**To:** Design team
**Subject:** Kick-off, hexacopter crop-spraying drone

Contractors who treat small, steep or wet fields want a six-rotor spraying drone that one pick-up can carry. Tractors cannot get in there, and knapsack work is slow and exposes the operator. We plan 200 aircraft a year, as a mid-priced product.

**Flight**
- Carry 16 litres of spray liquid.
- Hover for 0.13 h with 12 litres aboard, on 4,300 W.
- Use the pack our customers already own: 44.4 V, 16 Ah, 25C, 250 × 160 × 52 mm, 4.8 kg. It is changed in the field without tools.
- Weigh no more than 25 kg with the pack and an empty tank.
- Total rotor pull of at least 1.8 times the full weight.

**Size and handling**
- Open: at most 2.6 m across the turning propellers.
- Packed: at most 1.3 m across and 650 mm high, standing on its own gear. Packing and unpacking need no tools.
- At least 80 mm clear under the belly, for stubble.
- Survive a landing at twice the full weight, even if only one side touches.
- One hand-operated disconnection that cuts all power.

**Spraying**
- 1 to 4 L/min in all, with droplet size set separately from flow.
- Outlets within 10% of each other in a 10° bank.
- No dripping after shut-off.

**Environment**
Outdoors in sun, dust and spray. It is rinsed with a hose after work and filled by people in gloves.

**Making it**
We are a small assembler with benches and hand tools. Within reach are the usual subcontractors: foundries, plastics and rubber moulders, machine shops, sheet-metal and tube shops, composite and printing bureaus, electronics assemblers and drone-parts dealers.

**Design reasoning**

## What 16 litres asks of the rotors

My mass list gives 20.4 kg with the pack and a dry tank. I size for 22 kg, to cover cables and screws. Full, that is 38 kg, or 373 N: 62 N per rotor in hover. I design for 125 N per rotor.

Hover power falls as the discs grow. Six 736 mm (29 inch) propellers sweep 2.55 m². With 12 litres aboard (334 N) the ideal power is 334 × √(334 / (2 × 1.2 × 2.55)) = 2.5 kW. At 58% overall efficiency that is about 4.3 kW. Over 0.13 h it takes 0.56 kWh from a 0.71 kWh pack.

The motors sit 800 mm from the centre, so neighbouring discs clear each other by 64 mm.

## The main choices

| Choice | Option | Result |
|---|---|---|
| Propeller | 24 inch | 4.3 × 29/24 = 5.2 kW: fails |
| | 32 inch, same gap | packs to 1,275 mm, 12 mm a side left, with longer arms |
| | **29 inch** | meets power and size |
| Packing | Arms fold down | 497 mm to the rotor plus a 41 mm pod exceeds the 490 mm arm height |
| | Arms unplug | six power and four liquid couplings to keep clean |
| | **Arms fold sideways** | 1,150 mm across |
| Spray | Pressure nozzles | droplet size follows flow |
| | **Spinning discs** | disc speed sets the droplets |
| Arm tubes | Carbon | saves about 0.5 kg on all six |
| | **Aluminium** | takes clamps and rivets, and the mass limit holds |

Folded through 110°, each rotor lies 534 mm from the centre, and its pod reaches 575 mm. Fixed blades would reach at least 648 mm, and neighbours would collide there, so the blades fold too.

The tank hangs between the splayed legs, with the pack on its flat deck. The heavy items stay near the centre, and the filler stands clear of the body.

## An arm that folds and still carries 125 N

| Section | Moment | Stress |
|---|---|---|
| Root tube 40 × 1.2, at the clamp's mouth | 125 N × 0.661 m = 83 N m | 60 MPa |
| Outer tube 35 × 1, at the socket's mouth | 125 N × 0.384 m = 48 N m | 54 MPa |

6061-T6 yields at about 240 MPa.

The hinge sees 125 × 0.497 = 62 N m. How its tongue, fork and sleeve share that still has to be worked out and load-tested. A 6 mm pin alone would let the joint rattle. The two halves therefore overlap in a split cone, and a sleeve on an M42 × 1.5 thread wedges them together. Eleven turns by hand back it off 16.5 mm, and its mouth then clears the tongue by 3 mm. A rivet head stops it there.

## Motor, bearings and blades

At 2,900 rpm hover takes about 700 W at each shaft: 700 / 304 rad/s = 2.3 N m, against 3.0 rated. Twice the pull needs 4.6 N m at 4,100 rpm, against a 5.7 N m peak. The 100 rpm/V motor then generates 41 V, which leaves only 3.4 V of the nominal 44.4 V. A sagging pack will cost pull.

Direct drive needs no reducer. The lower 6901 bearing takes the 125 N thrust, and a wave spring preloads the upper one. Water can enter under the bell, so two 6.5 mm scuppers drain the dish.

The blades are moulded nylon. I estimate a highest stress of 30 MPa at full pull, close to the 35 to 40 MPa that moist material endures. A spin test must settle it.

## Even spray from four heads

Discs hang under the two side arms and the two rear arms. In a 10° bank the outer heads differ by 1.6 m × sin 10° = 0.28 m of water, or 0.027 bar. A 1.2 mm jet in each line drops 0.16 bar at 1 L/min in all, so flows differ by about 9%. The last 1% leaves 2% × 0.16 = 0.003 bar for scatter among the 0.5 bar valves, too little for an ordinary batch. Smaller jets alone cannot cure it: 0.05 bar of scatter, a tenth of their opening pressure, would need (0.027 + 0.05) / 20% = 0.39 bar at 1 L/min, and 16 times that, 6.2 bar, at 4 L/min, too much for the 60 W pump. The valves must scatter less, and the jets be made smaller to suit them and matched by flow, since 0.006 mm on a 1.2 mm bore also takes 1%. At 4 L/min jet and valve take 3.1 bar. The 0.5 bar anti-drip valves close when the pump stops.

## Standing on one skid

Half of 746 N on each of two legs is 373 N. The tank ties the legs together 262 mm up, so each leg bends there: 373 × 0.262 × sin 20° = 33 N m. At the 4 mm peg holes that gives about 120 MPa in the 20 × 1.5 tube. The tank passes part of the load on to the two far legs. I estimate 35 N m at their upper sockets, or 35,000 / 375 = 93 MPa. The stance is 544 mm wide.

## Materials and processes at 200 a year

| Pieces | Material, process | What it asks of the shape |
|---|---|---|
| Plates, battery tray | phenolic laminate, routed | flat; insulates under the board |
| Canopy, lower shell | ASA, vacuum formed | 3° draft, openings trimmed |
| Arm clamps, hinge halves | 6061-T6, extruded, then machined | one constant section, sawn |
| Tubes | 6061-T6, sawn and drilled | square ends, straight holes |
| Motor mounts, bases, bells | 6061-T6, turned or milled | no tooling to pay off |
| Blades, skid tees, tank clamps, discs | PA6-GF30, injection moulded | 800 to 2,400 a year; draft, cored roots |
| Tank | HDPE, rotomoulded | 3 mm wall; blind bosses for inserts |
| Tank necks | HDPE, turned and spin-welded | accurate threads without a mould |
| Arm seals | EPDM, moulded | groove for both shells |

Blow moulding would give a lighter tank, but its mould is hard to pay off on 200 pieces.

Bought in: motor cores, speed controllers, bearings, pump, atomizer motors, avionics, fuses, valves, fittings and fasteners.

## Power and liquid across the folds

Hover with a full tank draws 5,000 W / 44.4 V = 113 A, and six motors at peak draw 360 A. The pack can give 400 A. Its plug carries 250 A steadily and 500 A for 10 s. Two 16 mm² leads feed a central board, and one twisted pair runs inside each arm. An 80 A fuse on the board guards each pair, which carries 19 A in that hover and 60 A at peak. Without it, a shorted pair would take all that the pack can give. Loose turns in the root tube hold 57 mm of slack, where folding draws 51 mm.

The 8 mm hoses run below the arms. On two arms the hose end moves away from its tee during folding, so that hose bows under the hinge pin to gain length.

## Building and servicing it

1. Bolt leg seats, shell and board to the bottom plate.
2. Stand the arm clamps between the plates.
3. Build each arm with its motor and leads, and push it through its seal into the clamp.
4. Fit the gear, then the tank with its pump and tray.
5. Add atomizers, hoses, avionics and canopy.
6. Slide in the pack, fit the propellers, and plug in last.

Five screws open the canopy. With its disc off, three release an atomizer on its plug. The pack is unstrapped, lifted 7 mm and drawn out aft.

## Check against the brief

| Target | Verdict |
|---|---|
| 16 litres | Met: mean section 3.6 dm² × 5.3 dm inside = about 19 litres to the brim |
| 0.13 h at 4,300 W, 12 litres | Calculated at the limit; to be tested |
| 25 kg | Met: 20.4 kg listed, 22 kg allowed for |
| Pull 1.8 times weight | 750 / 373 = 2.0 calculated, without voltage drop. 1.8 needs 3,880 rpm, or 38.8 V: the drop in pack, leads and windings must be worked out and stay under 5.6 V, or the motors need more rpm/V; to be tested on a used pack |
| 2.6 m open | Met: 2,336 mm |
| 1.3 m × 650 mm packed | Met: 1,150 × 574 mm |
| No tools to pack or change battery | Met; folded arms need a strap |
| 80 mm under the belly | Met: 98 mm at the flow meter |
| Landing at twice the weight | Legs hold; plate, tees and tank ties need a drop test |
| One disconnection | Met: the battery plug |
| 1 to 4 L/min | To be tested: pump flow at 3.1 bar, and above it with smaller jets |
| Droplet size separate from flow | Met: disc speed |
| Within 10% in a bank | Missed as drawn: 9% from the jets, a margin too thin for the valves and the jets' bores; scatter of both to be tested |
| No dripping | To be tested |
| Sun, dust and rinsing | ASA and anodising suit it; tank, hoses, nylon and acetal need UV-stabilised grades, not yet specified; motors are open to dust; dust and rinse tests to come |
| Filling in gloves | Fluted 98 mm cap over a 73 mm mouth; to be tried |
| Benches and hand tools | Screws, rivets and glue suit them; the shafts' 0.04 mm press fits and the neck welds must come from subcontractors |
| Mid-priced | Not costed; to be worked out before release |

Weak spots, all still open:
- The battery plug sits under the body, so it can be reached safely only once the rotors have stopped. A guarded, latching switch on the transmitter must therefore be set as motor stop. It has to halt all six from outside the discs and disarm the flight controller, which then keeps them still while the plug is handled, even if the radio link is lost. This is to be tested with the blades off.
- The motors' common supply has no fuse, because a blown one would drop the aircraft. Each arm's pair has its own fuse at the board, so that a short in the arm should cost one rotor and start no fire. The fuse breaks 1,500 A at most, so a shorted pack must not give more, nor over 1,000 A through the blade fuses of pump and avionics, or stronger fuses are needed; and the arm's fuse must blow before the pack's protection board cuts off all six; both, and landing on five, have to be tested.
- Nothing shows from a distance that a sleeve has been left loose. The arm could fold in flight, and nothing prevents such a start: missed as drawn. A switch at each hinge must block the start until its sleeve is home; its place, its sealing and room for its wires in the arm have to be worked out. The switch cannot feel grip, so a shake test must show that a sleeve only just home stays there.
- The compass sits under the canopy, near the power leads, and needs a check in hover. If their current disturbs it, it must go on a mast, for which the packed height leaves 76 mm.

The model below lacks three changes: the motor stop, hinge switches, and closer valves with smaller, matched jets. All hold up its release, as do the hinge's strength and the tests of the arm fuses and the motor stop.

design.py (build123d, millimetres) builds the pieces and their assembly, and ends with product, the parts list, where each made piece names the folder of its shop programs. Its other words: bodies: what moves as one, the first standing still; joins: how the copies of a body hold; joints: a tree, each at 0 in the pose drawn; stops: copies that meet at the end of a range; cables: drawn only; order: each copy with the way it comes from, and how far; show: about six seconds of the product at work; yearly: how many are made in a year; spec: the ratings, loads, sizes and flows of such a product; drives: what moves each axis; tools: tool points with their payload; balances: it walks, flies, swims or balances; tolerances: datums, sizes and fits that matter, by piece. Part 1 of 4:

FILE: design.py
"""Six-rotor folding crop sprayer: 16 litre tank, 29 inch propellers, four disc atomizers."""

import functools
import math
from bisect import bisect
from itertools import accumulate

from build123d import *


# ---------------------------------------------------------------- layout (the craft's own frame has its nose toward -y)
HEADING = 180
ARM_Z = 490                     # arm axes and the seam of the shells, over the floor
MOTOR_R = 800
ARM_STEP = 60
SPRAY_ARMS = (0, 1, 2, 3)       # the two front arms carry no atomizer
TAP_DRILL = {2.5: 2.05, 3: 2.5, 4: 3.3, 5: 4.2, 6: 5.0}
PITCH = {2.5: 0.45, 3: 0.5, 4: 0.7, 5: 0.8, 6: 1.0}
CLEAR = {2.5: 2.9, 3: 3.4, 4: 4.5, 5: 5.5}
CLOSE = {4: 4.2, 5: 5.2}        # for bolts that work in shear
SQUEEZE = 0.35                  # of the rubber seals
LEAD_IN = 0.5                   # at the mouths of bores and forks
RIVET_D, RIVET_HEAD, RIVET_GRIP = 4.1, 8, 3.5      # 4 mm blind rivets, as set

# ---------------------------------------------------------------- body (heights from the arm axes)
BODY_FLAT, BODY_CORNER, BODY_NOSE, BODY_TAIL = 157, 162, 171, 166      # from the centre to the twelve sides
BODY_ROUND, BODY_DRAFT, SKIN = 60, 3, 2
SHELL_DEPTH, SHELL_EDGE = 33, 7
CANOPY_SKIRT, CANOPY_SHOULDER, CANOPY_SWEEP = 26, 70, 72               # skirt height; radius and angle of the shoulder
CROWN_Z, CROWN_Y, ROOF_R, ROOF_YAW = 84, 5, 390, 5
ROOF = [(-25, 0), (42, -2), (51, -8), (84, -13), (93, -21), (125, -31), (180, -62)]      # spine, band and flank, across
SCOOP_Z, SCOOP_SLOPE = 44, 35
SCOOP = [(122, -42), (200, -42), (200, 72), (100, 72)]
CANOPY_SCREWS = [(s * x, y) for s in (1, -1) for x, y in ((123, 4), (114, 54))]
NOSE_SCREW, DIMPLE_D, DIMPLE_SLOPE = (0, -136), 10, 30
NOTCH_D, SEAM, SEAL_GRIP = 46, 1.5, 1                                  # the arm seal is squeezed by a quarter between tube and notch
STRIP_WEB, STRIP_T, STRIP_LAP = 2.2, 2, 4                              # sponge strip in the seam, with an upstand behind it
WEEP_D, WEEPS = 3, [(0, -158), (0, 155.5)]
PLATE_T = 3
PLATE_FLAT, PLATE_CORNER = 146, 153
DECK_OPENING, KEY_HOLE = 68, 8
CLAMP_W, CLAMP_T, CLAMP_UP, CLAMP_DOWN, CLAMP_SLIT = 60, 10, 24, 28, 1.5
CLAMP_RADII, CLAMP_BOLT_Y, CLAMP_WEB, CLAMP_LIP = (90, 134), 25, 2, 1.5
FRAME_WASHER = 0.8                                                     # ISO 7089
FLOOR_Z = -CLAMP_DOWN - PLATE_T
DECK_Z = CLAMP_UP + PLATE_T
POST_SHORT, POST_TALL, POST_NOSE = 10, 15, 25
DIMPLE_Z = DECK_Z + POST_NOSE + SKIN
BOARD_D, BOARD_T, BOARD_SCREW_R = 124, 2.4, 55
BOARD_SCREWS = [(BOARD_SCREW_R * math.cos(math.radians(a)), BOARD_SCREW_R * math.sin(math.radians(a))) for a in (30, 150, 210, 330)]
OUTLET_R, INLET_Y, INLET_D = 42, 5.5, 7      # motor plugs and battery leads on the board
MAIN_LEAD_D, GROMMET_D = 8.5, 26             # 16 square millimetres, side by side through the floor
XT60_POLE, XT60_HOLE = 3.6, 4.5
FUSE_R, FUSE_L, FUSE_W, FUSE_H = 26, 15, 11, 8      # one for each arm, between the battery leads and the motor plug
BOARD_PLUGS = {"pump": (0, 54), "float switch": (0, 44), "flow meter": (0, 35), "lamp": (0, 26), "power module": (0, -52), "controller": (-27, 18)}
SHELF_L, SHELF_W, SHELF_T = 166, 56, 2
SHELF_SCREWS = [(x, y) for x in (12, -12) for y in (77, -77)]
SOCKET_AT, SOCKET_L, SOCKET_W, SOCKET_SCREW_Y = (112, 10), 44, 22, 28
GLAND_AT, GLAND_D, GLAND_L = (0, 100), 20, 20                          # M20 x 1.5
LAMP_D, LAMP_Z = 10, -14

# ---------------------------------------------------------------- arms (x from the hinge pin's station)
HINGE_R, PIN_Y, PIN_D, FOLD = 303, -31, 6, 110
ROOT_D, ROOT_WALL, ROOT_START = 40, 1.2, 84
TUBE_D, TUBE_WALL = 35, 1
HINGE_D, ROOT_BORE, ARM_BORE = 45, 33, 33
SPIGOT_D, SPIGOT_L, SPIGOT_RIVET, SPIGOT_EDGE = 37.3, 35, -27, 0.8      # room for the tube's scatter and the epoxy
BUNG_AT, BUNG_T, HARNESS_D = 93, 8, 9.5
EAR_R, EAR_Z, KNUCKLE_R, KNUCKLE_Z, SLOT_Y = 10, 17.5, 8.5, 11, -22
HINGE_PLAY = 0.1
HEEL_R, HEEL_AT = 1.5, 7.5
CONE_FROM, CONE_TO, CONE_D, TONGUE_END = 21, 35, 42.6, 36
LOCK_THREAD, LOCK_PITCH, RELIEF_D, THREAD_FROM, THREAD_TO = 42, 1.5, 39.6, 40, 62
SOCKET_D, TUBE_STOP, SOCKET_END, TUBE_SEAT = 40, 48, 113, TUBE_D + 0.3
SLEEVE_D, SLEEVE_L, SLEEVE_TAPER, SLEEVE_TAIL_D = 52, 54.5, 12, 46
SLEEVE_DRAW, SLEEVE_BORE = 1.5, 43                                     # travel left when the cone seats
FLUTES, FLUTE_D, FLUTE_DEPTH, FLUTE_L = 18, 8, 0.8, 35
LOCK_TURNS = 11
SOCKET_RIVET = CONE_FROM + SLEEVE_DRAW + SLEEVE_L + LOCK_TURNS * LOCK_PITCH + RIVET_HEAD / 2      # its head stops the sleeve
EDGE_BREAK, BREAK_D = 1, 20                                            # where the leads cross the lap's edges
BOWED_HOSES, HOSE_BOW_Z = (0, 2), -36                                  # the arms whose hose passes under the hinge pin, and its height there

# ---------------------------------------------------------------- motor pods (x from the shaft, z from the arm axis)
POD_D, POD_WALL, MOUNT_LOW, MOUNT_TOP, COVER_T = 82, 2.5, -16, 5, 3
COLLAR_D, COLLAR_END, COLLAR_FLOOR, COLLAR_ROOT = 41, -87, -45, -41.5
LUG_Y, LUG_Z, COLLAR_SCREW_Y, COLLAR_SCREWS, COLLAR_SLIT_END, SLIT_SAW = 29, 7, 24, (-81, -69), -69, 40
COLLAR_BORE, COLLAR_RIVET, COLLAR_SPOT = TUBE_D + 0.1, -58, 0.5        # the rivet keeps the rotor's axis upright
REGISTER_D, REGISTER_H = 79, 1                                         # centres the motor on its mount
CABLE_D, CABLE_Z = 18, -5.5                                            # an XT60 plug passes
POD_SCREW_R, POD_BOSS_D = 35.5, 9
POD_SCREWS = [(POD_SCREW_R * math.cos(math.radians(a)), POD_SCREW_R * math.sin(math.radians(a))) for a in range(45, 360, 90)]
BASE_H, BASE_FLOOR, TOWER_D, TOWER_H, STATOR_SEAT, SEAT_D = 9, 2.5, 29.95, 28, 13, 34
SCUPPER_W, SCUPPERS = 6.5, (90, 270)                                   # drain the motor's dish to both sides of the arm
BEARING_D, BEARING_W, SHAFT_D, SHOULDER_D = 24, 6, 12, 21.5            # 6901
FIXED_SEAT, FLOATING_SEAT, JOURNAL_D = BEARING_D - 0.01, BEARING_D + 0.01, SHAFT_D - 0.01      # 24 M7, 24 H7 and 12 g5
PRELOAD_H, SHAFT_SHORT = 0.8, 0.3                                      # the wave spring's fitted height; the screw's draw
PHASE_R, PHASE_L, PHASE_W, PHASE_NOSE = 23, 20, 8.4, 8                 # the stator's plug
STATOR_D, STATOR_H, RING_ID, RING_LOW = 73, 15, 74, 15
BELL_Z, BELL_RIM, BELL_STEP, BELL_STEP_D, BELL_H, BELL_SEAT_D = 37, 4, 2, 78, 8, 46
PILOT_D, PILOT_H, STUB_D, STUB_H, SHAFT_HEAD_D, SHAFT_HEAD_H = 18, 3, 15.5, 4, 15, 2
STALK_THREAD, STALK_ENDS, STALK_NUT = 16, (7.5, 10.5), 3.5             # M16 x 1, into the head and through the cover
ESC_D, ESC_BORE, ESC_H, COVER_BOSS = 60, 24, 13, 3

# ---------------------------------------------------------------- propellers
PROP_R, PIVOT_R = 368, 29
YOKE_W, YOKE_H, BLOCK_L, WINDOW_D, WINDOW_X, WING_T = 22, 11, 32, 10, 8, 4
NUT_SLOT_L, NUT_SLOT_W, NUT_SLOT_H = 13.2, 8.2, 5                      # holds an M5 lock nut by its flats
HUB_SCREWS = [(x, y) for x in (9.5, -9.5) for y in (15.5, -15.5)]
EYE_R, EYE_T, EYE_L, BUSH_D, WASHER_T, STRAP_T = 11.5, 10, 14, 8, 1, 3
WAVE_H = 0.7                    # fitted height of the wave washer that sets the blade's friction
BUSH_L = EYE_T + 2 * WASHER_T + WAVE_H      # the bolt draws the strap solid onto the bush
BLOCK_TOP = YOKE_H + BUSH_L - 0.2
BLADE_SKIN, BLADE_RIB, EYE_RIM = 3.5, 2.6, 2.4      # the root is cored out from below, between three ribs
CORE = [(0, -9.1), (19, -9.1), (31, -13), (47, -23), (66, -23), (66, 10), (47, 9.6), (31, 9.1), (0, 9.1)]
# radius, chord ahead of and behind the pivot line, pitch angle, thickness, land at the edges, and the rise that lets pull and thrust balance
BLADE = [(36, 10, 10, 0, 9, 6, 0), (48, 11, 12, 1, 9.6, 5.5, 0), (60, 11.5, 16, 7, 9, 3.5, 0.2), (76, 12, 28, 17, 6.6, 1.6, 1.7), (96, 13, 39, 21, 4.4, 1.2, 3.6),
         (135, 13, 38, 20, 4.3, 0.9, 4), (205, 12, 32, 16, 3.7, 0.9, 4), (290, 10.5, 24, 13, 2.8, 0.9, 4), (PROP_R, 8.5, 16.5, 11, 1.9, 0.9, 4)]
BLADE_SWING = math.floor(10 * (180 - math.degrees(math.atan2(YOKE_W / 2, PIVOT_R - BLOCK_L / 2)
                                                  + math.asin(EYE_R / math.hypot(YOKE_W / 2, PIVOT_R - BLOCK_L / 2))))) / 10

# ---------------------------------------------------------------- atomizers
STALK_D, STALK_L, STALK_BORE = 20, 72, 9
FLANGE_D, HEAD_T, GASKET_T, FLANGE_T, FLANGE_SCREW_R = 52, 8, 1.5, 4, 22
FLANGE_SCREWS = [(FLANGE_SCREW_R * math.cos(math.radians(a)), FLANGE_SCREW_R * math.sin(math.radians(a))) for a in (0, 115, 245)]      # uneven: it fits one way
JET_D, JET_T = 1.2, 1                                                  # 0.36 bar at 0.375 L/min
HOUSING_D, HOUSING_L, HOUSING_FLOOR, SPINNER_D, SPINNER_L = 35, 60, 8, 22, 45
GUARD_D, GUARD_T, GUARD_HOLE = 78, 2, 6.5                              # the flange screws and their driver pass
CHANNEL_D, CHANNEL_R, ELBOW_R = 3, 14.3, 16
NOSE_D, NOSE_L, SPINNER_SCREW_R, SPINDLE_D = 10, 11, 8, 6
DISC_D, DISC_T, WELL_R, DISC_RISE, DISC_HUB_D, DISC_HUB_H, VANES = 60, 2, 17, 7, 10, 7, 18
DISC_BORE, DISC_FLAT, DISC_BOSS = 5, 2, 5

# ---------------------------------------------------------------- landing gear (s along a leg, from the skid)
SKID_X, SKID_L, FOAM_D, FOAM_FROM, FOAM_TO = 272, 580, 40, 88, 297
LEG_Y, LEG_D, LEG_WALL, SPLAY = 70, 20, 1.5, 20
SKID_Z = FOAM_D / 2
LEG_REACH = (ARM_Z - SHELL_DEPTH - SKID_Z) / math.cos(math.radians(SPLAY))
LEG_TOP_X = SKID_X - LEG_REACH * math.sin(math.radians(SPLAY))
TEE_D, TEE_W, TEE_H, TEE_FLOOR, TEE_BOLT = 25, 34, 48, 12.5, 33
SEAT_FLANGE_D, SEAT_FLANGE, SEAT_L, SEAT_SCREW = 38, 18, 48, 9
LEG_L = math.floor(LEG_REACH - SEAT_FLANGE - TEE_FLOOR - 0.5)
LEG_FROM = LEG_REACH - SEAT_FLANGE - LEG_L
SEAT_BOLT = SEAT_FLANGE + TEE_BOLT - LEG_FROM
SADDLE_S, SADDLE_H, SADDLE_GAP, SADDLE_SCREW_Y, SADDLE_L = 262, 12.5, 0.25, 17, 18
SADDLE_HOLE = 5.8                                                      # ISO 273 coarse, for the tank's scatter
PEG_D, PEG_L = 4, 2.5                                                  # sets the tank's height on the leg

# ---------------------------------------------------------------- tank (heights over the floor)
TANK_WALL, TANK_DECK, SUMP_Z = 3, 350, 134
INSERT_D, INSERT_L, INSERT_HEAD, INSERT_PROUD = 8, 11, 11, 1.5         # flanged M5 heat-set inserts
INSERT_POCKET = INSERT_L + 1
# station, half width, keel, top, fullness above and below, widest line
TANK = [(-334, 78, 276, 357, (4, 2.2), 322), (-262, 90, 240, 357, (5, 2.1), 316), (-205, 120, 212, 357, (5, 1.8), 304),
        (-150, 146, 188, 357, (5, 1.7), 290), (-80, 163, 158, 357, (5, 1.6), 273), (0, 165, 133, 357, (5, 1.6), 268),
        (45, 165, 125, 357, (5, 1.6), 268), (110, 164, 135, 357, (5, 1.7), 268), (205, 140, 180, 357, (4.5, 2.2), 270)]
TANK_NOSE, TANK_TAIL, TANK_DRAFT = 68, 45, 0.04
FILLER_Y, FILLER_D, FILLER_PITCH, FILLER_TOP, COLLAR_TOP, COLLAR_BASE_D = -255, 86, 3, 382, 358, 124
FILLER_FLANGE, FILLER_HOLE, FILLER_BORE, NECK_FLANGE = 98, 78, 73, 3
OUTLET_Y, OUTLET_D, OUTLET_PITCH, OUTLET_END, SWITCH_Y, SWITCH_HOLE = 45, 26, 2, 118, 82, 16
OUTLET_FLANGE, OUTLET_HOLE, OUTLET_BORE = 38, 24, 19
PUMP_FACE, PUMP_SLOPE = (0, 160, 186), 42
PUMP_SCREWS = [(x, y) for x in (24, -24) for y in (29, -29)]
PUMP_FOOT, PUMP_HOLE = 3, 7                                            # room for the tank's shrinkage
CAP_D, CAP_H, CAP_WALL, CAP_GASKET, CAP_DISH, VENT_D = 98, 24, 4, 3, 1.5, 3
CAP_SQUEEZE = 0.9                                                      # of the sponge gasket, by hand
AIR_D, AIR_R, AIR_HOLES = 2, 3.8, 4                                    # under the vent's umbrella
CAP_FLUTES, CAP_FLUTE_D, CAP_FLUTE_DEPTH = 14, 16, 2
DRAIN_D, DRAIN_H, DRAIN_DEPTH, PORT_D, PORT_Z = 32, 26, 12, 10, 7
TRAY_L, TRAY_W, TRAY_Y = 268, 186, 5
TRAY_SCREWS = [(x, y) for x in (106, -106) for y in (100, -100)]
TRAY_SLOT_L, TRAY_SLOT_W = 10, 6                                       # room for the tank's shrinkage
LARGE_WASHER, PLAIN_WASHER = 1.2, 1                                    # M5: ISO 7093 and ISO 7089
BATTERY_L, BATTERY_W, BATTERY_H, BELT_W, BELT_T, BELT_Y = 250, 160, 52, 25, 1.2, (55, -55)
PACK_LEAD_Y, PACK_LEAD_BENDS = -104, (35, 26)                          # where the leads leave the pack's side, and their bends under the plug
TRAY_Z = TANK_DECK + INSERT_PROUD
EAR_L, EAR_OUT = 30, 12                                                # of the tray, round its screws
STOP_T, STOP_W, STOP_PLAY = 6, 11.5, 0.5                               # the pack drops in between two stops
PAD_L, PAD_W, PAD_UP, PAD_DRAFT = 66, 52, 8, 10      # under the leg clamps
GUTTER_R, GUTTER_DEPTH = 40, 6      # stiffen the deck and pass the straps

UP = (Align.CENTER, Align.CENTER, Align.MIN)
DOWN = (Align.CENTER, Align.CENTER, Align.MAX)
FLIP = Rot(180, 0, 0)


# ================================================================ tools of the drawing
def drill(d, depth):
    """A hole from the current locations downward."""
    Cylinder(d / 2, depth, align=DOWN, mode=Mode.SUBTRACT)


def tap(d, depth):
    """A blind tapped hole; the drill goes three pitches deeper."""
    drill(d, depth)
    drill(TAP_DRILL[d], depth + 3 * PITCH[d])


def outline(points, plane=Plane.XZ):
    """Half the section of a round piece: (radius, height) on XZ, or (length, radius) on XY."""
    with BuildSketch(plane) as sketch:
        Polygon(*points, align=None)
    return sketch.sketch


def twelve_sides(flat, corner, nose, tail, radius, z=0):
    """The body's plan: a side square to each arm, and one between each two."""
    sides = [(math.radians(a), flat if a % ARM_STEP == 0 else {90: tail, 270: nose}.get(a, corner)) for a in range(0, 360, 30)]
    corners = [((p * math.sin(b) - q * math.sin(a)) / math.sin(b - a), (q * math.cos(a) - p * math.cos(b)) / math.sin(b - a))
               for (a, p), (b, q) in zip(sides, sides[1:] + sides[:1])]
    with BuildSketch(Plane.XY.offset(z)) as sketch:
        Polygon(*corners, align=None)
        fillet(sketch.vertices(), radius)
    return sketch.sketch


def body_plan(inset, z):
    return twelve_sides(*(v - inset for v in (BODY_FLAT, BODY_CORNER, BODY_NOSE, BODY_TAIL, BODY_ROUND)), z)


def chamfer_mouth(d, size=LEAD_IN):
    """The lead-in of a hole that goes down from the current locations."""
    Cone(d / 2, d / 2 + size, size, align=DOWN, mode=Mode.SUBTRACT)


def round_arms(points):
    """Points of one arm's sector, repeated for all six."""
    return [tuple(Vector(*p).rotate(Axis.Z, ARM_STEP * k))[:2] for k in range(6) for p in points]


def eased(table, at):
    """The row at a place, on curves through the table's rows that never overshoot them."""
    rates = [[(v - u) / (b[0] - a[0]) for u, v in zip(a, b)] for a, b in zip(table, table[1:])]
    slopes = [rates[0], *([2 * p * q / (p + q) if p * q > 0 else 0 for p, q in zip(a, b)] for a, b in zip(rates, rates[1:])), rates[-1]]
    k = min(bisect([row[0] for row in table], at), len(table) - 1) - 1
    h = table[k + 1][0] - table[k][0]
    t = (at - table[k][0]) / h
    return [(1 + 2 * t) * (1 - t) ** 2 * a + t * (1 - t) ** 2 * h * p + t * t * (3 - 2 * t) * b + t * t * (t - 1) * h * q
            for a, b, p, q in zip(table[k], table[k + 1], slopes[k], slopes[k + 1])]


def tank_ring(y, half, keel, top, above, below, mid):
    """Twenty-four evenly spaced points round one station, from the widest line on +x over the top."""
    points = []
    for way, high, power in ((1, top - mid, above), (-1, keel - mid, below)):
        turns = [k * math.pi / 400 for k in range(401)]
        rise = [math.sin(t) ** (2 / power) if 0 < k < 400 else 0 for k, t in enumerate(turns)]
        fine = [Vector(way * (half - TANK_DRAFT * abs(high) * r) * math.copysign(abs(math.cos(t)) ** (2 / power), math.cos(t)), y, mid + high * r) for t, r in zip(turns, rise)]
        run = [0, *accumulate((b - a).length for a, b in zip(fine, fine[1:]))]
        spots = [(bisect(run, s := run[-1] * k / 12) - 1, s) for k in range(12)]
        points += [fine[i] + (fine[i + 1] - fine[i]) * ((s - run[i]) / (run[i + 1] - run[i])) for i, s in spots]
    return points


def domed(row, depth):
    """Rows that close an end over a depth."""
    x, half, z0, z1, above, below, mid = row
    return [(x + depth * (1 - math.sqrt(1 - f * f)), half * f, mid + (z0 - mid) * f, mid + (z1 - mid) * f, above, below, mid)
            for f in (0.12, 0.2, 0.3, 0.4, 0.5, 0.6, 0.7, 0.8, 0.87, 0.93, 0.97, 0.99, 1)]


def tank_rows():
    """The tank's rows at even steps along its skin."""
    rows = [(y, half, keel, top, *n, mid) for y, half, keel, top, n, mid in TANK]
    rows = domed(rows[0], TANK_NOSE) + rows[1:-1] + domed(rows[-1], -TANK_TAIL)[::-1]
    run = [0, *accumulate(math.hypot(b[0] - a[0], max(abs(v - u) for u, v in zip(a[1:4], b[1:4]))) for a, b in zip(rows, rows[1:]))]
    table = [(s, *row) for s, row in zip(run, rows)]
    return [eased(table, run[-1] * k / 39)[1:] for k in range(40)]


# ================================================================ body
def shell_form(wall):
    """The lower shell's outside, or the room inside a wall."""
    lean = math.tan(math.radians(BODY_DRAFT))
    with BuildPart() as form:
        loft([body_plan(wall + lean * (SHELL_DEPTH - wall), wall - SHELL_DEPTH), body_plan(wall, 0)], ruled=True)
        fillet(form.edges().group_by(Axis.Z)[0], SHELL_EDGE - wall)
    return form.part


def cut_arm_notches():
    for k in range(6):
        with Locations(Rot(0, 0, ARM_STEP * k) * Pos(BODY_FLAT + 5, 0, 0) * Rot(0, 90, 0)):
            drill(NOTCH_D, 14)


CLAMP_BOLTS = round_arms([(r, y) for r in CLAMP_RADII for y in (CLAMP_BOLT_Y, -CLAMP_BOLT_Y)])
INDEX_SCREWS = round_arms([(CLAMP_RADII[0], 0)])
SEAT_SCREWS = [(sx * LEG_TOP_X + dx, sy * LEG_Y + dy) for sx in (1, -1) for sy in (1, -1) for dx in (SEAT_SCREW, -SEAT_SCREW) for dy in (SEAT_SCREW, -SEAT_SCREW)]
SOCKET_SCREWS = [(SOCKET_AT[0], SOCKET_AT[1] + s * SOCKET_SCREW_Y) for s in (1, -1)]
POSTS = [*CANOPY_SCREWS, NOSE_SCREW, *SHELF_SCREWS]
NUT_HOLE, GLAND_HOLE = 12, GLAND_D + 0.4


def floor_openings(bolt_hole):
    """What passes both the bottom plate and the shell's floor."""
    with BuildSketch() as sketch:
        for points, d in ((CLAMP_BOLTS + INDEX_SCREWS, bolt_hole), (SEAT_SCREWS, CLEAR[4]), (BOARD_SCREWS + SOCKET_SCREWS, CLEAR[3]), ([GLAND_AT], GLAND_HOLE), ([(0, 0)], GROMMET_D)):
            with Locations(*points):
                Circle(d / 2)
    return sketch.sketch


LAMP_AT = Pos(0, BODY_TAIL + LAMP_Z * math.tan(math.radians(BODY_DRAFT)), LAMP_Z) * Rot(-90 - BODY_DRAFT, 0, 0)


def make_lower_shell():
    with BuildPart() as shell:
        add(shell_form(0))
        add(shell_form(SKIN), mode=Mode.SUBTRACT)
        cut_arm_notches()
        extrude(floor_openings(NUT_HOLE), -2 * SHELL_DEPTH, mode=Mode.SUBTRACT)
        with Locations(LAMP_AT * Pos(0, 0, 2)):
            drill(LAMP_D, 8)
        with Locations(*[(x, y, SKIN + 1 - SHELL_DEPTH) for x, y in WEEPS]):
            drill(WEEP_D, SKIN + 2)
    return shell.part


def canopy_form(wall):
    """The canopy's outside, or the room inside a wall: a shouldered skirt under a stepped roof, with a scoop in each flank."""
    lean = math.tan(math.radians(BODY_DRAFT))
    start, shoulder = math.radians(BODY_DRAFT), CANOPY_SHOULDER - wall
    turns = [math.radians(BODY_DRAFT + (CANOPY_SWEEP - BODY_DRAFT) * k / 5) for k in range(6)]
    centre = (lean * CANOPY_SKIRT + CANOPY_SHOULDER * math.cos(start), CANOPY_SKIRT - CANOPY_SHOULDER * math.sin(start))
    rings = [body_plan(centre[0] - shoulder * math.cos(a), centre[1] + shoulder * math.sin(a)) for a in turns]
    with BuildSketch(Plane.XZ) as rib:
        Polygon(*[(x, ROOF_R + z) for x, z in ROOF], (ROOF[-1][0], 100), (ROOF[0][0], 100), align=None)
        creases = [v for v in rib.vertices() if ROOF[0][0] + 1 < v.X < ROOF[-1][0] - 1]
        fillet(creases, 8)
        if wall:
            offset(amount=-wall)
    with BuildPart() as roof:
        revolve(rib.sketch.rotate(Axis.X, -45), Axis.X, 90)
    with BuildSketch(Plane.XY.offset(SCOOP_Z - wall)) as scoop:
        Polygon(*SCOOP, align=None)
        fillet(scoop.vertices(), 10)
        if wall:
            offset(amount=wall * math.tan(math.radians(45 - SCOOP_SLOPE / 2)))
    with BuildPart() as form:
        loft([body_plan(wall / math.cos(start), 0), rings[0]], ruled=True)
        loft(rings, clean=False)
        add(Pos(0, CROWN_Y, CROWN_Z - ROOF_R) * Rot(0, 0, -ROOF_YAW) * roof.part, mode=Mode.INTERSECT, clean=False)
        extrude(scoop.sketch, 30, taper=-SCOOP_SLOPE, mode=Mode.SUBTRACT, clean=False)
        split(bisect_by=Plane.YZ)
        mirror(about=Plane.YZ)
        floor = DIMPLE_D / 2 + wall * math.tan(math.radians(45 - DIMPLE_SLOPE / 2))
        with Locations(Pos(*NOSE_SCREW, DIMPLE_Z - wall) * Rot(0, 0, -90)):
            Cone(floor, floor + 30 * math.tan(math.radians(DIMPLE_SLOPE)), 30, align=UP, mode=Mode.SUBTRACT)
    return form.part


def make_canopy():
    with BuildPart() as canopy:
        add(canopy_form(0))
        add(canopy_form(SKIN), mode=Mode.SUBTRACT)
        split(bisect_by=Plane.XY.offset(SEAM))
        cut_arm_notches()
        with Locations(*[(x, y, SCOOP_Z + 1) for x, y in CANOPY_SCREWS], (*NOSE_SCREW, DIMPLE_Z + 1)):
            drill(CLEAR[3], SKIN + 2)
    return canopy.part


def plate_outline():
    return twelve_sides(PLATE_FLAT, PLATE_CORNER, PLATE_CORNER, PLATE_CORNER, 45)


def make_bottom_plate():
    with BuildPart() as plate:
        extrude(plate_outline(), PLATE_T)
        extrude(floor_openings(CLEAR[4]), PLATE_T, mode=Mode.SUBTRACT)
    return plate.part


def make_top_plate():
    """The board comes out through its opening; a driver reaches the leg seats' screws through it."""
    with BuildPart() as plate:
        extrude(plate_outline(), PLATE_T)
        with BuildSketch() as openings:
            RegularPolygon(DECK_OPENING, 12, major_radius=False, rotation=15)
            fillet(openings.vertices(), 20)
            for points, d in ((CLAMP_BOLTS, CLEAR[4]), (POSTS, CLEAR[3]), (SEAT_SCREWS, KEY_HOLE)):
                with Locations(*points):
                    Circle(d / 2)
        extrude(amount=PLATE_T, mode=Mode.SUBTRACT)
    return plate.part


def make_controller_plate():
    with BuildPart() as plate:
        with BuildSketch() as plan:
            Polygon(*[(sx * x, sy * y) for sx, sy, way in ((1, 1, 1), (-1, 1, -1), (-1, -1, 1), (1, -1, -1))
                      for x, y in [(SHELF_W / 2, 45), (18, SHELF_L / 2)][::way]], align=None)
            fillet(plan.vertices(), 5)
            with Locations(*SHELF_SCREWS):
                Circle(CLEAR[3] / 2, mode=Mode.SUBTRACT)
        extrude(amount=SHELF_T)
    return plate.part


CLAMP_FROM, CLAMP_TO, CLAMP_BORE = ROOT_START - CLAMP_LIP, CLAMP_RADII[1] + CLAMP_T / 2, ROOT_D + 0.1


def clamp_plan():
    """Two cheeks joined by a web at each side."""
    with BuildSketch() as plan:
        with Locations(((CLAMP_FROM + CLAMP_TO) / 2, 0)):
            RectangleRounded(CLAMP_TO - CLAMP_FROM, CLAMP_W, 2)
        with Locations((sum(CLAMP_RADII) / 2, 0)):
            RectangleRounded(CLAMP_RADII[1] - CLAMP_RADII[0] - CLAMP_T, CLAMP_W - 2 * CLAMP_WEB, 3, mode=Mode.SUBTRACT)
    return plan.sketch


def make_arm_clamp():
    """Stands between the plates, x from the craft's centre. The webs carry the arm's moment, the tube stops on the lip,
    and the bolts on the slit side draw it shut, at 2 N m."""
    with BuildPart() as clamp:
        extrude(Pos(0, 0, -CLAMP_DOWN) * clamp_plan(), CLAMP_UP + CLAMP_DOWN)
        with Locations(Pos(CLAMP_TO, 0, 0) * Rot(0, 90, 0)):
            drill(CLAMP_BORE, CLAMP_TO - ROOT_START)
            drill(CLAMP_BORE - 2 * CLAMP_LIP, CLAMP_TO - CLAMP_FROM)
            chamfer_mouth(CLAMP_BORE)
        Box(2 * CLAMP_TO, CLAMP_W, CLAMP_SLIT, align=(Align.MIN, Align.MIN, Align.CENTER), mode=Mode.SUBTRACT)
        with Locations(*[(x, y, CLAMP_UP) for x in CLAMP_RADII for y in (CLAMP_BOLT_Y, -CLAMP_BOLT_Y)]):
            drill(CLEAR[4], CLAMP_UP + CLAMP_DOWN)
        with Locations((CLAMP_RADII[0], 0, 0)):
            drill(4, CLAMP_DOWN)
    return clamp.part


def make_arm_seal():
    """Its groove takes the rims of both shells; x = 0 is their outside at the seam."""
    bore, groove = ROOT_D / 2 - SEAL_GRIP, NOTCH_D / 2
    with BuildPart() as seal:
        revolve(outline([(-5.5, bore), (-5.5, 25), (-3.5, 25), (-3.5, groove), (0, groove), (0, 27), (4, 27), (10, 22), (10, ROOT_D / 2 + 0.3), (7, bore)], Plane.XY), Axis.X)
    return seal.part


def make_seam_strip(angle):
    """Sticks on the lower shell's rim from one arm seal to the next; the canopy squeezes its web by a third."""
    behind = SKIN + STRIP_LAP * math.tan(math.radians(BODY_DRAFT)) + 0.1
    with BuildSketch() as sector:
        Polygon((0, 0), *[tuple(Vector(2 * BODY_FLAT, 0).rotate(Axis.Z, angle + side * ARM_STEP / 2))[:2] for side in (-1, 1)], align=None)
    with BuildPart() as strip:
        extrude(body_plan(0, 0), STRIP_WEB)
        extrude(body_plan(behind, -STRIP_LAP), 2 * STRIP_LAP + SEAM)
        extrude(body_plan(behind + STRIP_T, 0), 10, both=True, mode=Mode.SUBTRACT)
        extrude(sector.sketch, 10, both=True, mode=Mode.INTERSECT)
        with Locations(*[Rot(0, 0, angle + side * ARM_STEP / 2) * Pos(BODY_FLAT + 5, 0, 0) * Rot(0, 90, 0) for side in (-1, 1)]):
            drill(NOTCH_D, 14)
            with Locations((0, 0, -8.5)):
                drill(NOTCH_D + 4, 5)
    return strip.part


def make_distribution_board():
    with BuildPart() as board:
        with BuildSketch():
            Circle(BOARD_D / 2)
            with Locations(*BOARD_SCREWS):
                Circle(1.6, mode=Mode.SUBTRACT)
            with Locations(*round_arms([(OUTLET_R, XT60_POLE), (OUTLET_R, -XT60_POLE)])):
                Circle(XT60_HOLE / 2, mode=Mode.SUBTRACT)
            with Locations((0, INLET_Y), (0, -INLET_Y)):
                Circle(INLET_D / 2, mode=Mode.SUBTRACT)
        extrude(amount=BOARD_T)
    return board.part


# ================================================================ arms
ROOT_L = HINGE_R - EAR_R - ROOT_START
TUBE_L = MOTOR_R + COLLAR_FLOOR - HINGE_R - TUBE_STOP
# Place, diameter, the turn about the tube from straight up, and whether it passes both walls
ROOT_HOLES = [(CLAMP_RADII[0] - ROOT_START, CLOSE[4], 180, False), (HINGE_R + SPIGOT_RIVET - ROOT_START, RIVET_D, 90, True)]
TUBE_HOLES = [(SOCKET_RIVET - TUBE_STOP, RIVET_D, 90, True), (TUBE_L + COLLAR_RIVET - COLLAR_FLOOR, RIVET_D, 180, False)]
LEG_HOLES = [(s - LEG_FROM, d, 0, True) for s, d in ((TEE_BOLT, CLEAR[3]), (SADDLE_S, PEG_D), (LEG_REACH - SEAT_BOLT, CLEAR[3]))]
SKID_HOLES = [(SKID_L / 2 + y, CLEAR[3], 0, True) for y in (LEG_Y, -LEG_Y)]


def drilled_tube(d, wall, length, holes, lead_in=0):
    """Along x from 0."""
    with BuildPart() as tube:
        with BuildSketch(Plane.YZ):
            Circle(d / 2)
            Circle(d / 2 - wall, mode=Mode.SUBTRACT)
        extrude(amount=length)
        if lead_in:
            chamfer(tube.edges().group_by(Axis.X)[0].sort_by(SortBy.RADIUS)[-1], lead_in)
        for x, hole, turn, both in holes:
            with Locations(Rot(turn, 0, 0) * Pos(x, 0, d)):
                drill(hole, 2 * d if both else d)
    return tube.part


def make_root_tube():
    return drilled_tube(ROOT_D, ROOT_WALL, ROOT_L, ROOT_HOLES, LEAD_IN)


def make_arm_bung():
    """Closes the root tube round the leads, so that what enters a folded hinge stays out of the body."""
    with BuildPart() as bung:
        with BuildSketch():
            Circle(ROOT_D / 2 - ROOT_WALL + 1.2)
            Circle(HARNESS_D / 2 - 0.5, mode=Mode.SUBTRACT)
        extrude(amount=BUNG_T)
    return bung.part


def make_arm_tube():
    return drilled_tube(TUBE_D, TUBE_WALL, TUBE_L, TUBE_HOLES)


SPIGOT_END = -EAR_R - SPIGOT_L
SPIGOT_MOUTH = [(SPIGOT_END + SPIGOT_EDGE, ROOT_BORE / 2), (SPIGOT_END, ROOT_BORE / 2 + SPIGOT_EDGE)]
HINGE_ROOT_SKIN = [(SPIGOT_END, SPIGOT_D / 2 - SPIGOT_EDGE), (SPIGOT_END + SPIGOT_EDGE, SPIGOT_D / 2), (-EAR_R, SPIGOT_D / 2), (-EAR_R, HINGE_D / 2),
                   (CONE_FROM, HINGE_D / 2), (CONE_TO, CONE_D / 2), (TONGUE_END, CONE_D / 2 - 0.6)]
POCKET_D, POCKET_FROM = 36, -5      # lightens the lap
ROOT_BREAK = POCKET_D / 2 + EDGE_BREAK + 0.5 - BREAK_D / 2 - HINGE_PLAY      # radius of the countersink on the edge that the leads cross
FORK_HALF = [(x, KNUCKLE_Z + HINGE_PLAY + flare) for x, flare in ((-EAR_R - 1, 0), (EAR_R - 3 * LEAD_IN, 0), (EAR_R + 3 * LEAD_IN, 2 * LEAD_IN))]
FORK_SLOT = [*[(x, -z) for x, z in FORK_HALF], *FORK_HALF[::-1]]


def make_hinge_root():
    """A spigot that is bonded and riveted into the root tube, a fork for the pin, and a half-round tongue that the sleeve wedges."""
    with BuildPart() as root:
        revolve(outline([*HINGE_ROOT_SKIN, (TONGUE_END, POCKET_D / 2), (POCKET_FROM + 4, POCKET_D / 2), (POCKET_FROM, ROOT_BORE / 2), *SPIGOT_MOUTH], Plane.XY), Axis.X)
        with BuildSketch():
            with Locations((0, PIN_Y)):
                Circle(EAR_R)
                Rectangle(2 * EAR_R, -PIN_Y - 10, align=(Align.CENTER, Align.MIN))
        extrude(amount=EAR_Z, both=True)
        revolve(outline([(TONGUE_END, 0), (TONGUE_END, POCKET_D / 2), (POCKET_FROM + 4, POCKET_D / 2), (POCKET_FROM, ROOT_BORE / 2), (-EAR_R, ROOT_BORE / 2), (-EAR_R, 0)], Plane.XY), Axis.X, mode=Mode.SUBTRACT)
        extrude(outline(FORK_SLOT, Plane.XZ.offset(-SLOT_Y)), 30, dir=(0, -1, 0), mode=Mode.SUBTRACT)
        with Locations((EAR_R, 0, 0)):
            Box(TONGUE_END, HINGE_D, 2 * HINGE_D, align=(Align.MIN, Align.MAX, Align.CENTER), mode=Mode.SUBTRACT)
        with Locations(Pos(EAR_R, -BREAK_D / 2 - HINGE_PLAY, 0) * Rot(0, 90, 0)):
            chamfer_mouth(2, ROOT_BREAK - 1)
        with Locations((0, PIN_Y, EAR_Z)):
            drill(PIN_D + 0.05, 2 * EAR_Z)
            chamfer_mouth(PIN_D + 0.05)
        with Locations(Pos(SPIGOT_RIVET, -SPIGOT_D, 0) * Rot(90, 0, 0)):
            drill(RIVET_D, 2 * SPIGOT_D)
    return root.part


HINGE_ARM_SKIN = [(CONE_FROM, HINGE_D / 2), (CONE_TO, CONE_D / 2), (TONGUE_END + 1, CONE_D / 2), (TONGUE_END + 1, RELIEF_D / 2), (THREAD_FROM, RELIEF_D / 2),
                  (THREAD_FROM, LOCK_THREAD / 2), (THREAD_TO - 1, LOCK_THREAD / 2), (THREAD_TO, SOCKET_D / 2), (SOCKET_END - 0.8, SOCKET_D / 2), (SOCKET_END, SOCKET_D / 2 - 0.8)]


def knuckle_outline():
    """The eye round the pin, with a heel that meets the floor of the fork at the end of the fold."""
    heel = Vector(-HEEL_AT, SLOT_Y - PIN_Y - HEEL_R).rotate(Axis.Z, FOLD)
    with BuildSketch() as sketch:
        with Locations((0, PIN_Y)):
            Circle(KNUCKLE_R)
            Rectangle(CONE_FROM, 2 * KNUCKLE_R, align=(Align.MIN, Align.CENTER))
        with Locations((heel.X, PIN_Y + heel.Y)):
            Circle(HEEL_R)
        make_hull()
    return sketch.sketch


def make_hinge_arm():
    """The other half of the lap, the sleeve's thread and a socket into which the outer tube is bonded and riveted."""
    rear = EAR_R + HINGE_PLAY
    with BuildPart() as arm:
        revolve(outline([(rear, HINGE_D / 2), *HINGE_ARM_SKIN, (SOCKET_END, TUBE_SEAT / 2 + 0.5), (SOCKET_END - 0.5, TUBE_SEAT / 2), (TUBE_STOP, TUBE_SEAT / 2),
                         (TUBE_STOP, ARM_BORE / 2), (rear + EDGE_BREAK, ARM_BORE / 2), (rear, ARM_BORE / 2 + EDGE_BREAK)], Plane.XY), Axis.X)
        with Locations((TONGUE_END + HINGE_PLAY, 0, 0)):
            Box(2 * TONGUE_END, HINGE_D, 2 * HINGE_D, align=(Align.MAX, Align.MIN, Align.CENTER), mode=Mode.SUBTRACT)
        with Locations((rear, -ARM_BORE / 2 - 2 * EDGE_BREAK, 0)):
            Box(CONE_FROM - rear, KNUCKLE_R, 2 * KNUCKLE_Z, align=(Align.MIN, Align.MAX, Align.CENTER))
        extrude(knuckle_outline(), KNUCKLE_Z, both=True)
        with Locations((0, PIN_Y, KNUCKLE_Z)):
            drill(PIN_D + 0.05, 2 * KNUCKLE_Z)
            chamfer_mouth(PIN_D + 0.05)
        with Locations(Pos(SOCKET_RIVET, -SOCKET_D, 0) * Rot(90, 0, 0)):
            drill(RIVET_D, 2 * SOCKET_D)
    return arm.part


SLEEVE_SKIN = [(0, SLEEVE_D / 2 - 1), (1, SLEEVE_D / 2), (SLEEVE_L - SLEEVE_TAPER, SLEEVE_D / 2), (SLEEVE_L, SLEEVE_TAIL_D / 2)]
SLEEVE_FROM, CONE_SLOPE = CONE_FROM + SLEEVE_DRAW, (HINGE_D - CONE_D) / 2 / (CONE_TO - CONE_FROM)
SLEEVE_THREAD_FROM = THREAD_FROM - SLEEVE_FROM
SLEEVE_CONE = [(0, HINGE_D / 2 - CONE_SLOPE * SLEEVE_DRAW), ((HINGE_D - SLEEVE_BORE) / 2 / CONE_SLOPE - SLEEVE_DRAW, SLEEVE_BORE / 2),
               (SLEEVE_THREAD_FROM - 0.5, SLEEVE_BORE / 2)]
FLUTE_R = SLEEVE_D / 2 + FLUTE_D / 2 - FLUTE_DEPTH


def make_lock_sleeve():
    """Along x from its mouth: a self-locking cone that draws both halves of the lap together, then the greased thread."""
    with BuildPart() as sleeve:
        revolve(outline([*SLEEVE_SKIN, (SLEEVE_L, LOCK_THREAD / 2), (SLEEVE_THREAD_FROM, LOCK_THREAD / 2), *SLEEVE_CONE[::-1]], Plane.XY), Axis.X)
        with BuildSketch(Plane.YZ):
            with PolarLocations(FLUTE_R, FLUTES):
                Circle(FLUTE_D / 2)
        extrude(amount=FLUTE_L, mode=Mode.SUBTRACT)
    return sleeve.part


# ================================================================ motor pods
def pod_room():
    """The room inside the pod's wall, between its four screw bosses."""
    with BuildSketch() as room:
        Circle(POD_D / 2 - POD_WALL)
        with Locations(*POD_SCREWS):
            Circle(POD_BOSS_D / 2, mode=Mode.SUBTRACT)
        fillet([v for v in room.vertices() if abs(v.Y) > 1 and math.hypot(v.X, v.Y) > POD_D / 2 - POD_WALL - 0.1], 4.5)
    return room.sketch


def make_motor_mount():
    """A ring that houses the speed controller, and a slit collar for the tube."""
    with BuildPart() as mount:
        with BuildSketch(Plane.XY.offset(MOUNT_LOW)) as plan:
            Circle(POD_D / 2)
            with Locations((COLLAR_ROOT, (LUG_Y - COLLAR_D / 2) / 2)):
                Rectangle(-COLLAR_ROOT, LUG_Y + COLLAR_D / 2, align=(Align.MIN, Align.CENTER))
            fillet([v for v in plan.vertices() if COLLAR_ROOT + 1 < v.X < 0], 6.5)
        extrude(amount=MOUNT_TOP + REGISTER_H - MOUNT_LOW)
        with Locations((0, 0, MOUNT_TOP + REGISTER_H)):
            drill(REGISTER_D + 0.1, REGISTER_H)
        with BuildSketch(Plane.YZ.offset(COLLAR_END)) as collar:
            Circle(COLLAR_D / 2)
            Rectangle(LUG_Y, 2 * LUG_Z, align=(Align.MIN, Align.CENTER))
            fillet([v for v in collar.vertices() if 1 < v.X < LUG_Y - 1 and abs(v.Y) > 1], 5.5)
        extrude(amount=COLLAR_ROOT - COLLAR_END)
        extrude(pod_room(), POD_D, both=True, mode=Mode.SUBTRACT)
        with Locations(Pos(COLLAR_END, 0, 0) * Rot(0, -90, 0)):
            drill(COLLAR_BORE, COLLAR_FLOOR - COLLAR_END)
            chamfer_mouth(COLLAR_BORE)
        with Locations(Pos(COLLAR_RIVET, 0, -COLLAR_D / 2) * FLIP):
            drill(RIVET_HEAD + 1, COLLAR_SPOT)
            drill(RIVET_D, COLLAR_D / 2)
        with Locations(Pos(COLLAR_FLOOR, 0, CABLE_Z) * Rot(0, -90, 0)):
            drill(CABLE_D, 12)
        with BuildSketch():
            with Locations((COLLAR_SLIT_END - SLIT_SAW / 2, TUBE_D / 2 - 2.5 + SLIT_SAW / 2)):
                SlotCenterToCenter(SLIT_SAW, SLIT_SAW)
        extrude(amount=CLAMP_SLIT / 2, both=True, mode=Mode.SUBTRACT)
        with Locations(*[(x, COLLAR_SCREW_Y, LUG_Z + 4) for x in COLLAR_SCREWS]):
            drill(7, 4)
            drill(CLEAR[3], LUG_Z + 4)
            drill(3, 2 * LUG_Z + 8)
        with Locations(*[(x, y, MOUNT_TOP) for x, y in POD_SCREWS]):
            drill(CLEAR[4], MOUNT_TOP - MOUNT_LOW)
    return mount.part


COVER_H, COVER_BORE = COVER_T + COVER_BOSS, STALK_THREAD + 0.2
COVER_SKIN = [(POD_D / 2 - 2, 0), (POD_D / 2, 2), (POD_D / 2, COVER_T), (ESC_BORE / 2 - 0.1, COVER_T), (ESC_BORE / 2 - 0.1, COVER_H - LEAD_IN), (ESC_BORE / 2 - 0.1 - LEAD_IN, COVER_H)]


def make_pod_cover():
    """Its boss centres the speed controller; the stalk is turned until its elbow faces the body, and a nut on the boss holds it."""
    with BuildPart() as cover:
        revolve(outline([(COVER_BORE / 2, 0), *COVER_SKIN, (COVER_BORE / 2, COVER_H)]))
        with Locations(*[(x, y, COVER_T) for x, y in POD_SCREWS]):
            drill(CLEAR[4], COVER_T)
    return cover.part


BASE_FOOT = [(REGISTER_D / 2 - 0.3, 0), (REGISTER_D / 2, 0.3), (REGISTER_D / 2, REGISTER_H + 0.1), (POD_D / 2, REGISTER_H + 0.1)]
UPPER_SEAT = [(FLOATING_SEAT / 2 + 0.3, TOWER_H), (FLOATING_SEAT / 2, TOWER_H - 0.3), *[(r, TOWER_H - BEARING_W - PRELOAD_H) for r in (FLOATING_SEAT / 2, SHOULDER_D / 2)]]
LOWER_SEAT = [(FIXED_SEAT / 2 + 0.3, 0), (FIXED_SEAT / 2, 0.3), (FIXED_SEAT / 2, BEARING_W), (SHOULDER_D / 2, BEARING_W)]
BASE_SKIN = [(POD_D / 2, BASE_H), (SEAT_D / 2, BASE_H), (SEAT_D / 2, STATOR_SEAT), (TOWER_D / 2, STATOR_SEAT), (TOWER_D / 2, TOWER_H - 0.5), (TOWER_D / 2 - 0.5, TOWER_H)]


def make_motor_base():
    """A dish with the tower that carries the stator outside. The lower bearing is pressed in and takes the thrust; the upper one floats on a wave spring.
    Spray and rinsing water that enter under the bell leave by two scuppers, level with the floor."""
    with BuildPart() as base:
        revolve(outline([*BASE_FOOT, *BASE_SKIN, *UPPER_SEAT, *LOWER_SEAT[::-1]]))
        with BuildSketch(Plane.XY.offset(BASE_FLOOR)):
            add(pod_room())
            Circle(SEAT_D / 2 + 0.5, mode=Mode.SUBTRACT)
            with Locations(*[Rot(0, 0, a) * Pos(POD_D / 2, 0) for a in SCUPPERS]):
                Rectangle(4 * POD_WALL, SCUPPER_W)
        extrude(amount=BASE_H, mode=Mode.SUBTRACT)
        with Locations(*[(x, y, BASE_H) for x, y in POD_SCREWS]):
            drill(4, BASE_H)
        with BuildSketch():
            with Locations((PHASE_R, 0)):
                SlotOverall(PHASE_L, PHASE_W, rotation=90)
        extrude(amount=BASE_H, mode=Mode.SUBTRACT)
    return base.part


BELL_UNDER = [(STUB_D / 2, -STUB_H), (STUB_D / 2, 0), (BELL_STEP_D / 2 - 0.3, 0), (BELL_STEP_D / 2, 0.3), (BELL_STEP_D / 2, BELL_STEP), (POD_D / 2, BELL_STEP)]
BELL_OVER = [(POD_D / 2, BELL_RIM - 0.7), (POD_D / 2 - 1.5, BELL_RIM), (BELL_SEAT_D / 2 + 3, BELL_RIM), (BELL_SEAT_D / 2, BELL_H), (PILOT_D / 2, BELL_H),
             (PILOT_D / 2, BELL_H + PILOT_H - 0.3), (PILOT_D / 2 - 0.3, BELL_H + PILOT_H)]
BELL_MOUTH = [(r, BELL_H + PILOT_H - depth) for r, depth in ((SHAFT_HEAD_D / 2 + 0.1, 0), (SHAFT_HEAD_D / 2 + 0.1, SHAFT_HEAD_H), (SHAFT_D / 2 + 0.3, SHAFT_HEAD_H),
                                                            (SHAFT_D / 2, SHAFT_HEAD_H + 0.5))]

def make_rotor_bell():
    with BuildPart() as bell:
        revolve(outline([(SHAFT_D / 2, -STUB_H), *BELL_UNDER, *BELL_OVER, *BELL_MOUTH]))
        with Locations(*[(x, y, BELL_H) for x, y in HUB_SCREWS]):
            drill(3, BELL_H)
    return bell.part


SHAFT_L = BELL_Z + BELL_H + PILOT_H - MOUNT_TOP
SHAFT_SKIN = [(JOURNAL_D / 2 - 0.4, SHAFT_SHORT), (JOURNAL_D / 2, SHAFT_SHORT + 0.4), (JOURNAL_D / 2, TOWER_H + 0.5), (SHAFT_D / 2 + 0.02, TOWER_H + 1.5),
              (SHAFT_D / 2 + 0.02, SHAFT_L - SHAFT_HEAD_H), (SHAFT_HEAD_D / 2, SHAFT_L - SHAFT_HEAD_H), (SHAFT_HEAD_D / 2, SHAFT_L)]


def make_motor_shaft():
    """0.04 tight in the bell; its head carries the thrust. It slips through both bearings, and its screw clamps their inner rings and the spacer against the bell."""
    with BuildPart() as shaft:
        revolve(outline([(0, SHAFT_SHORT), *SHAFT_SKIN, (0, SHAFT_L)]))
        with Locations(Pos(0, 0, SHAFT_SHORT) * FLIP):
            tap(5, 11)
    return shaft.part


# ================================================================ propellers
def make_hub_yoke():
    """The blades lie on its two ends; folded, they meet the corners of the block between."""
    with BuildPart() as yoke:
        with BuildSketch():
            SlotCenterToCenter(2 * PIVOT_R, YOKE_W)
        extrude(amount=YOKE_H)
        Box(BLOCK_L, YOKE_W, BLOCK_TOP, align=UP)
        with BuildSketch() as wings:
            SlotCenterToCenter(2 * PIVOT_R, YOKE_W)
            RectangleRounded(2 * HUB_SCREWS[0][0] + 9, 2 * HUB_SCREWS[0][1] + 9, 4.5)
            fillet([v for v in wings.vertices() if abs(abs(v.Y) - YOKE_W / 2) < 0.01 and abs(v.X) < PIVOT_R - 1], 4.2)
        extrude(amount=WING_T)
        with BuildSketch(Plane.XZ):
            with Locations((WINDOW_X, YOKE_H + 2), (-WINDOW_X, YOKE_H + 2)):
                Circle(WINDOW_D / 2)
        extrude(amount=YOKE_W, both=True, mode=Mode.SUBTRACT)
        with Locations(FLIP):
            drill(PILOT_D + 0.05, PILOT_H + 0.2)
        with Locations(*[(x, y, WING_T) for x, y in HUB_SCREWS]):
            drill(CLEAR[3], WING_T)
        with Locations((PIVOT_R, 0, YOKE_H), (-PIVOT_R, 0, YOKE_H)):
            drill(CLOSE[5], YOKE_H)
        with BuildSketch():
            with Locations((PIVOT_R, 0), (-PIVOT_R, 0)):
                SlotOverall(NUT_SLOT_L, NUT_SLOT_W)
        extrude(amount=NUT_SLOT_H, mode=Mode.SUBTRACT)
    return yoke.part


def make_hub_strap():
    with BuildPart() as strap:
        with BuildSketch():
            SlotCenterToCenter(2 * PIVOT_R, YOKE_W)
            with Locations((PIVOT_R, 0), (-PIVOT_R, 0)):
                Circle(CLOSE[5] / 2, mode=Mode.SUBTRACT)
        extrude(amount=STRAP_T)
    return strap.part


def blade_rows():
    return [eased(BLADE, BLADE[0][0] + (PROP_R - BLADE[0][0]) * (k / 27) ** 1.3) for k in range(28)]


def airfoil(radius, ahead, behind, pitch, thick, land, rise):
    """A section with a land at each edge; the blade moves toward +y."""
    def point(t, side, share):
        y = ahead - t * (ahead + behind)
        swell = (thick - land) * 2.6 * math.sqrt(t) * (1 - t) * min(1, 0.6 + 5 * t)
        return Vector(radius - PIVOT_R, y, rise + y * math.tan(math.radians(pitch)) + side * (land / 2 + share * swell))
    steps = (0, 0.08, 0.2, 0.35, 0.55, 0.78, 1)
    back, face = ([point(t, side, share) for t in steps] for side, share in ((1, 0.62), (-1, 0.38)))
    return Face(Wire([Edge.make_spline(back, parameters=list(steps)), Edge.make_line(back[-1], face[-1]),
                      Edge.make_spline(face, parameters=list(steps)), Edge.make_line(face[0], back[0])]))


def blade_form():
    with BuildPart() as form:
        loft([airfoil(*row) for row in blade_rows()])
        with BuildSketch():
            with Locations((EYE_L / 2, 0)):
                SlotCenterToCenter(EYE_L, 2 * EYE_R)
        extrude(amount=EYE_T / 2, both=True, taper=2)
    return form.part


def blade_cores(skin, grow=0):
    """What stands up from the mould's lower half, to a skin under the blade's back."""
    with BuildSketch(Plane.XY.offset(-14)) as plan:
        Polygon(*CORE, align=None)
        fillet([v for v in plan.vertices() if v.X > 0], 3)
        Circle(EYE_R - EYE_RIM)
        Circle(BUSH_D / 2 + EYE_RIM, mode=Mode.SUBTRACT)
        Rectangle(2 * PROP_R, BLADE_RIB, mode=Mode.SUBTRACT)
        if grow:
            offset(amount=grow)
    with BuildPart() as cores:
        extrude(plan.sketch, 26, taper=0.6)
        add(Pos(0, 0, -skin) * blade_form(), mode=Mode.INTERSECT)
    return cores.part


def make_blade_ccw():
    """Along x from its pivot; the root leaves the eye at full depth and thins without a step."""
    with BuildPart() as made:
        add(blade_form())
        add(blade_cores(BLADE_SKIN), mode=Mode.SUBTRACT)
        with Locations((0, 0, EYE_T / 2)):
            drill(BUSH_D + 0.2, EYE_T)
    return made.part


def make_blade_cw():
    with BuildPart() as made:
        mirror(make_blade_ccw(), Plane.XZ)
    return made.part


# ================================================================ atomizers
def stalk_end(length, way):
    """From the shoulder: relief, thread and chamfer."""
    thread = STALK_THREAD / 2
    return [(r, way * (STALK_L / 2 + z)) for r, z in ((STALK_D / 2, 0), (thread - 0.8, 0), (thread - 0.8, 2), (thread, 2), (thread, length - 0.7), (thread - 0.7, length))]


STALK_LOW, STALK_HIGH = stalk_end(STALK_ENDS[0], -1), stalk_end(STALK_ENDS[1], 1)


def make_atomizer_stalk():
    """Set in the head with thread lock; the motor's leads run through it."""
    with BuildPart() as stalk:
        revolve(outline([*STALK_LOW[::-1], *STALK_HIGH, (STALK_BORE / 2, STALK_HIGH[-1][1]), (STALK_BORE / 2, STALK_LOW[-1][1])]))
    return stalk.part


def make_atomizer_head():
    with BuildPart() as head:
        Cylinder(FLANGE_D / 2, HEAD_T, align=UP)
        chamfer(head.edges().filter_by(GeomType.CIRCLE).sort_by(Axis.Z)[-1], 1)
        with Locations((0, 0, HEAD_T)):
            drill(STALK_THREAD, HEAD_T)
            with Locations((-ELBOW_R, 0)):
                drill(6, HEAD_T)
            with Locations(*FLANGE_SCREWS):
                drill(3, HEAD_T)
    return head.part


def make_atomizer_gasket():
    with BuildPart() as gasket:
        with BuildSketch():
            Circle(FLANGE_D / 2)
            Circle(STALK_THREAD / 2, mode=Mode.SUBTRACT)
            with Locations((-CHANNEL_R - 0.7, 0)):
                Circle(2, mode=Mode.SUBTRACT)
            with Locations(*FLANGE_SCREWS):
                Circle(CLEAR[3] / 2, mode=Mode.SUBTRACT)
        extrude(amount=GASKET_T)
    return gasket.part


HOUSING_SKIN = [(FLANGE_D / 2, 0), (FLANGE_D / 2, -FLANGE_T), (HOUSING_D / 2, -FLANGE_T), (HOUSING_D / 2, 0.5 - HOUSING_L), (HOUSING_D / 2 - 0.5, -HOUSING_L),
                (NOSE_D / 2, -HOUSING_L), (NOSE_D / 2, -HOUSING_L - NOSE_L)]


def make_atomizer_housing():
    """Down from its flange. The liquid runs through the wall, cools the motor and falls into the disc's well."""
    room, floor = SPINNER_D / 2 + 0.1, HOUSING_FLOOR - HOUSING_L
    with BuildPart() as housing:
        revolve(outline([*HOUSING_SKIN, (SPINDLE_D / 2 + 0.25, -HOUSING_L - NOSE_L), (SPINDLE_D / 2 + 0.25, floor), (room, floor), (room, 0)]))
        with Locations((-CHANNEL_R, 0)):
            drill(CHANNEL_D, HOUSING_L)
        with Locations(*FLANGE_SCREWS):
            drill(CLEAR[3], FLANGE_T)
        with Locations((0, SPINNER_SCREW_R, floor), (0, -SPINNER_SCREW_R, floor)):
            drill(CLEAR[2.5], HOUSING_FLOOR)
    return housing.part


def make_atomizer_guard():
    """Keeps the spray off the housing; the motor's screws hold it."""
    with BuildPart() as guard:
        with BuildSketch():
            Circle(GUARD_D / 2)
            Circle(NOSE_D / 2 + 0.15, mode=Mode.SUBTRACT)
            with Locations((-CHANNEL_R, 0)):
                Circle(CHANNEL_D / 2 + 0.25, mode=Mode.SUBTRACT)
            with Locations((0, SPINNER_SCREW_R), (0, -SPINNER_SCREW_R)):
                Circle(CLEAR[2.5] / 2, mode=Mode.SUBTRACT)
            with Locations(*FLANGE_SCREWS):
                Circle(GUARD_HOLE / 2, mode=Mode.SUBTRACT)
        extrude(amount=GUARD_T)
    return guard.part
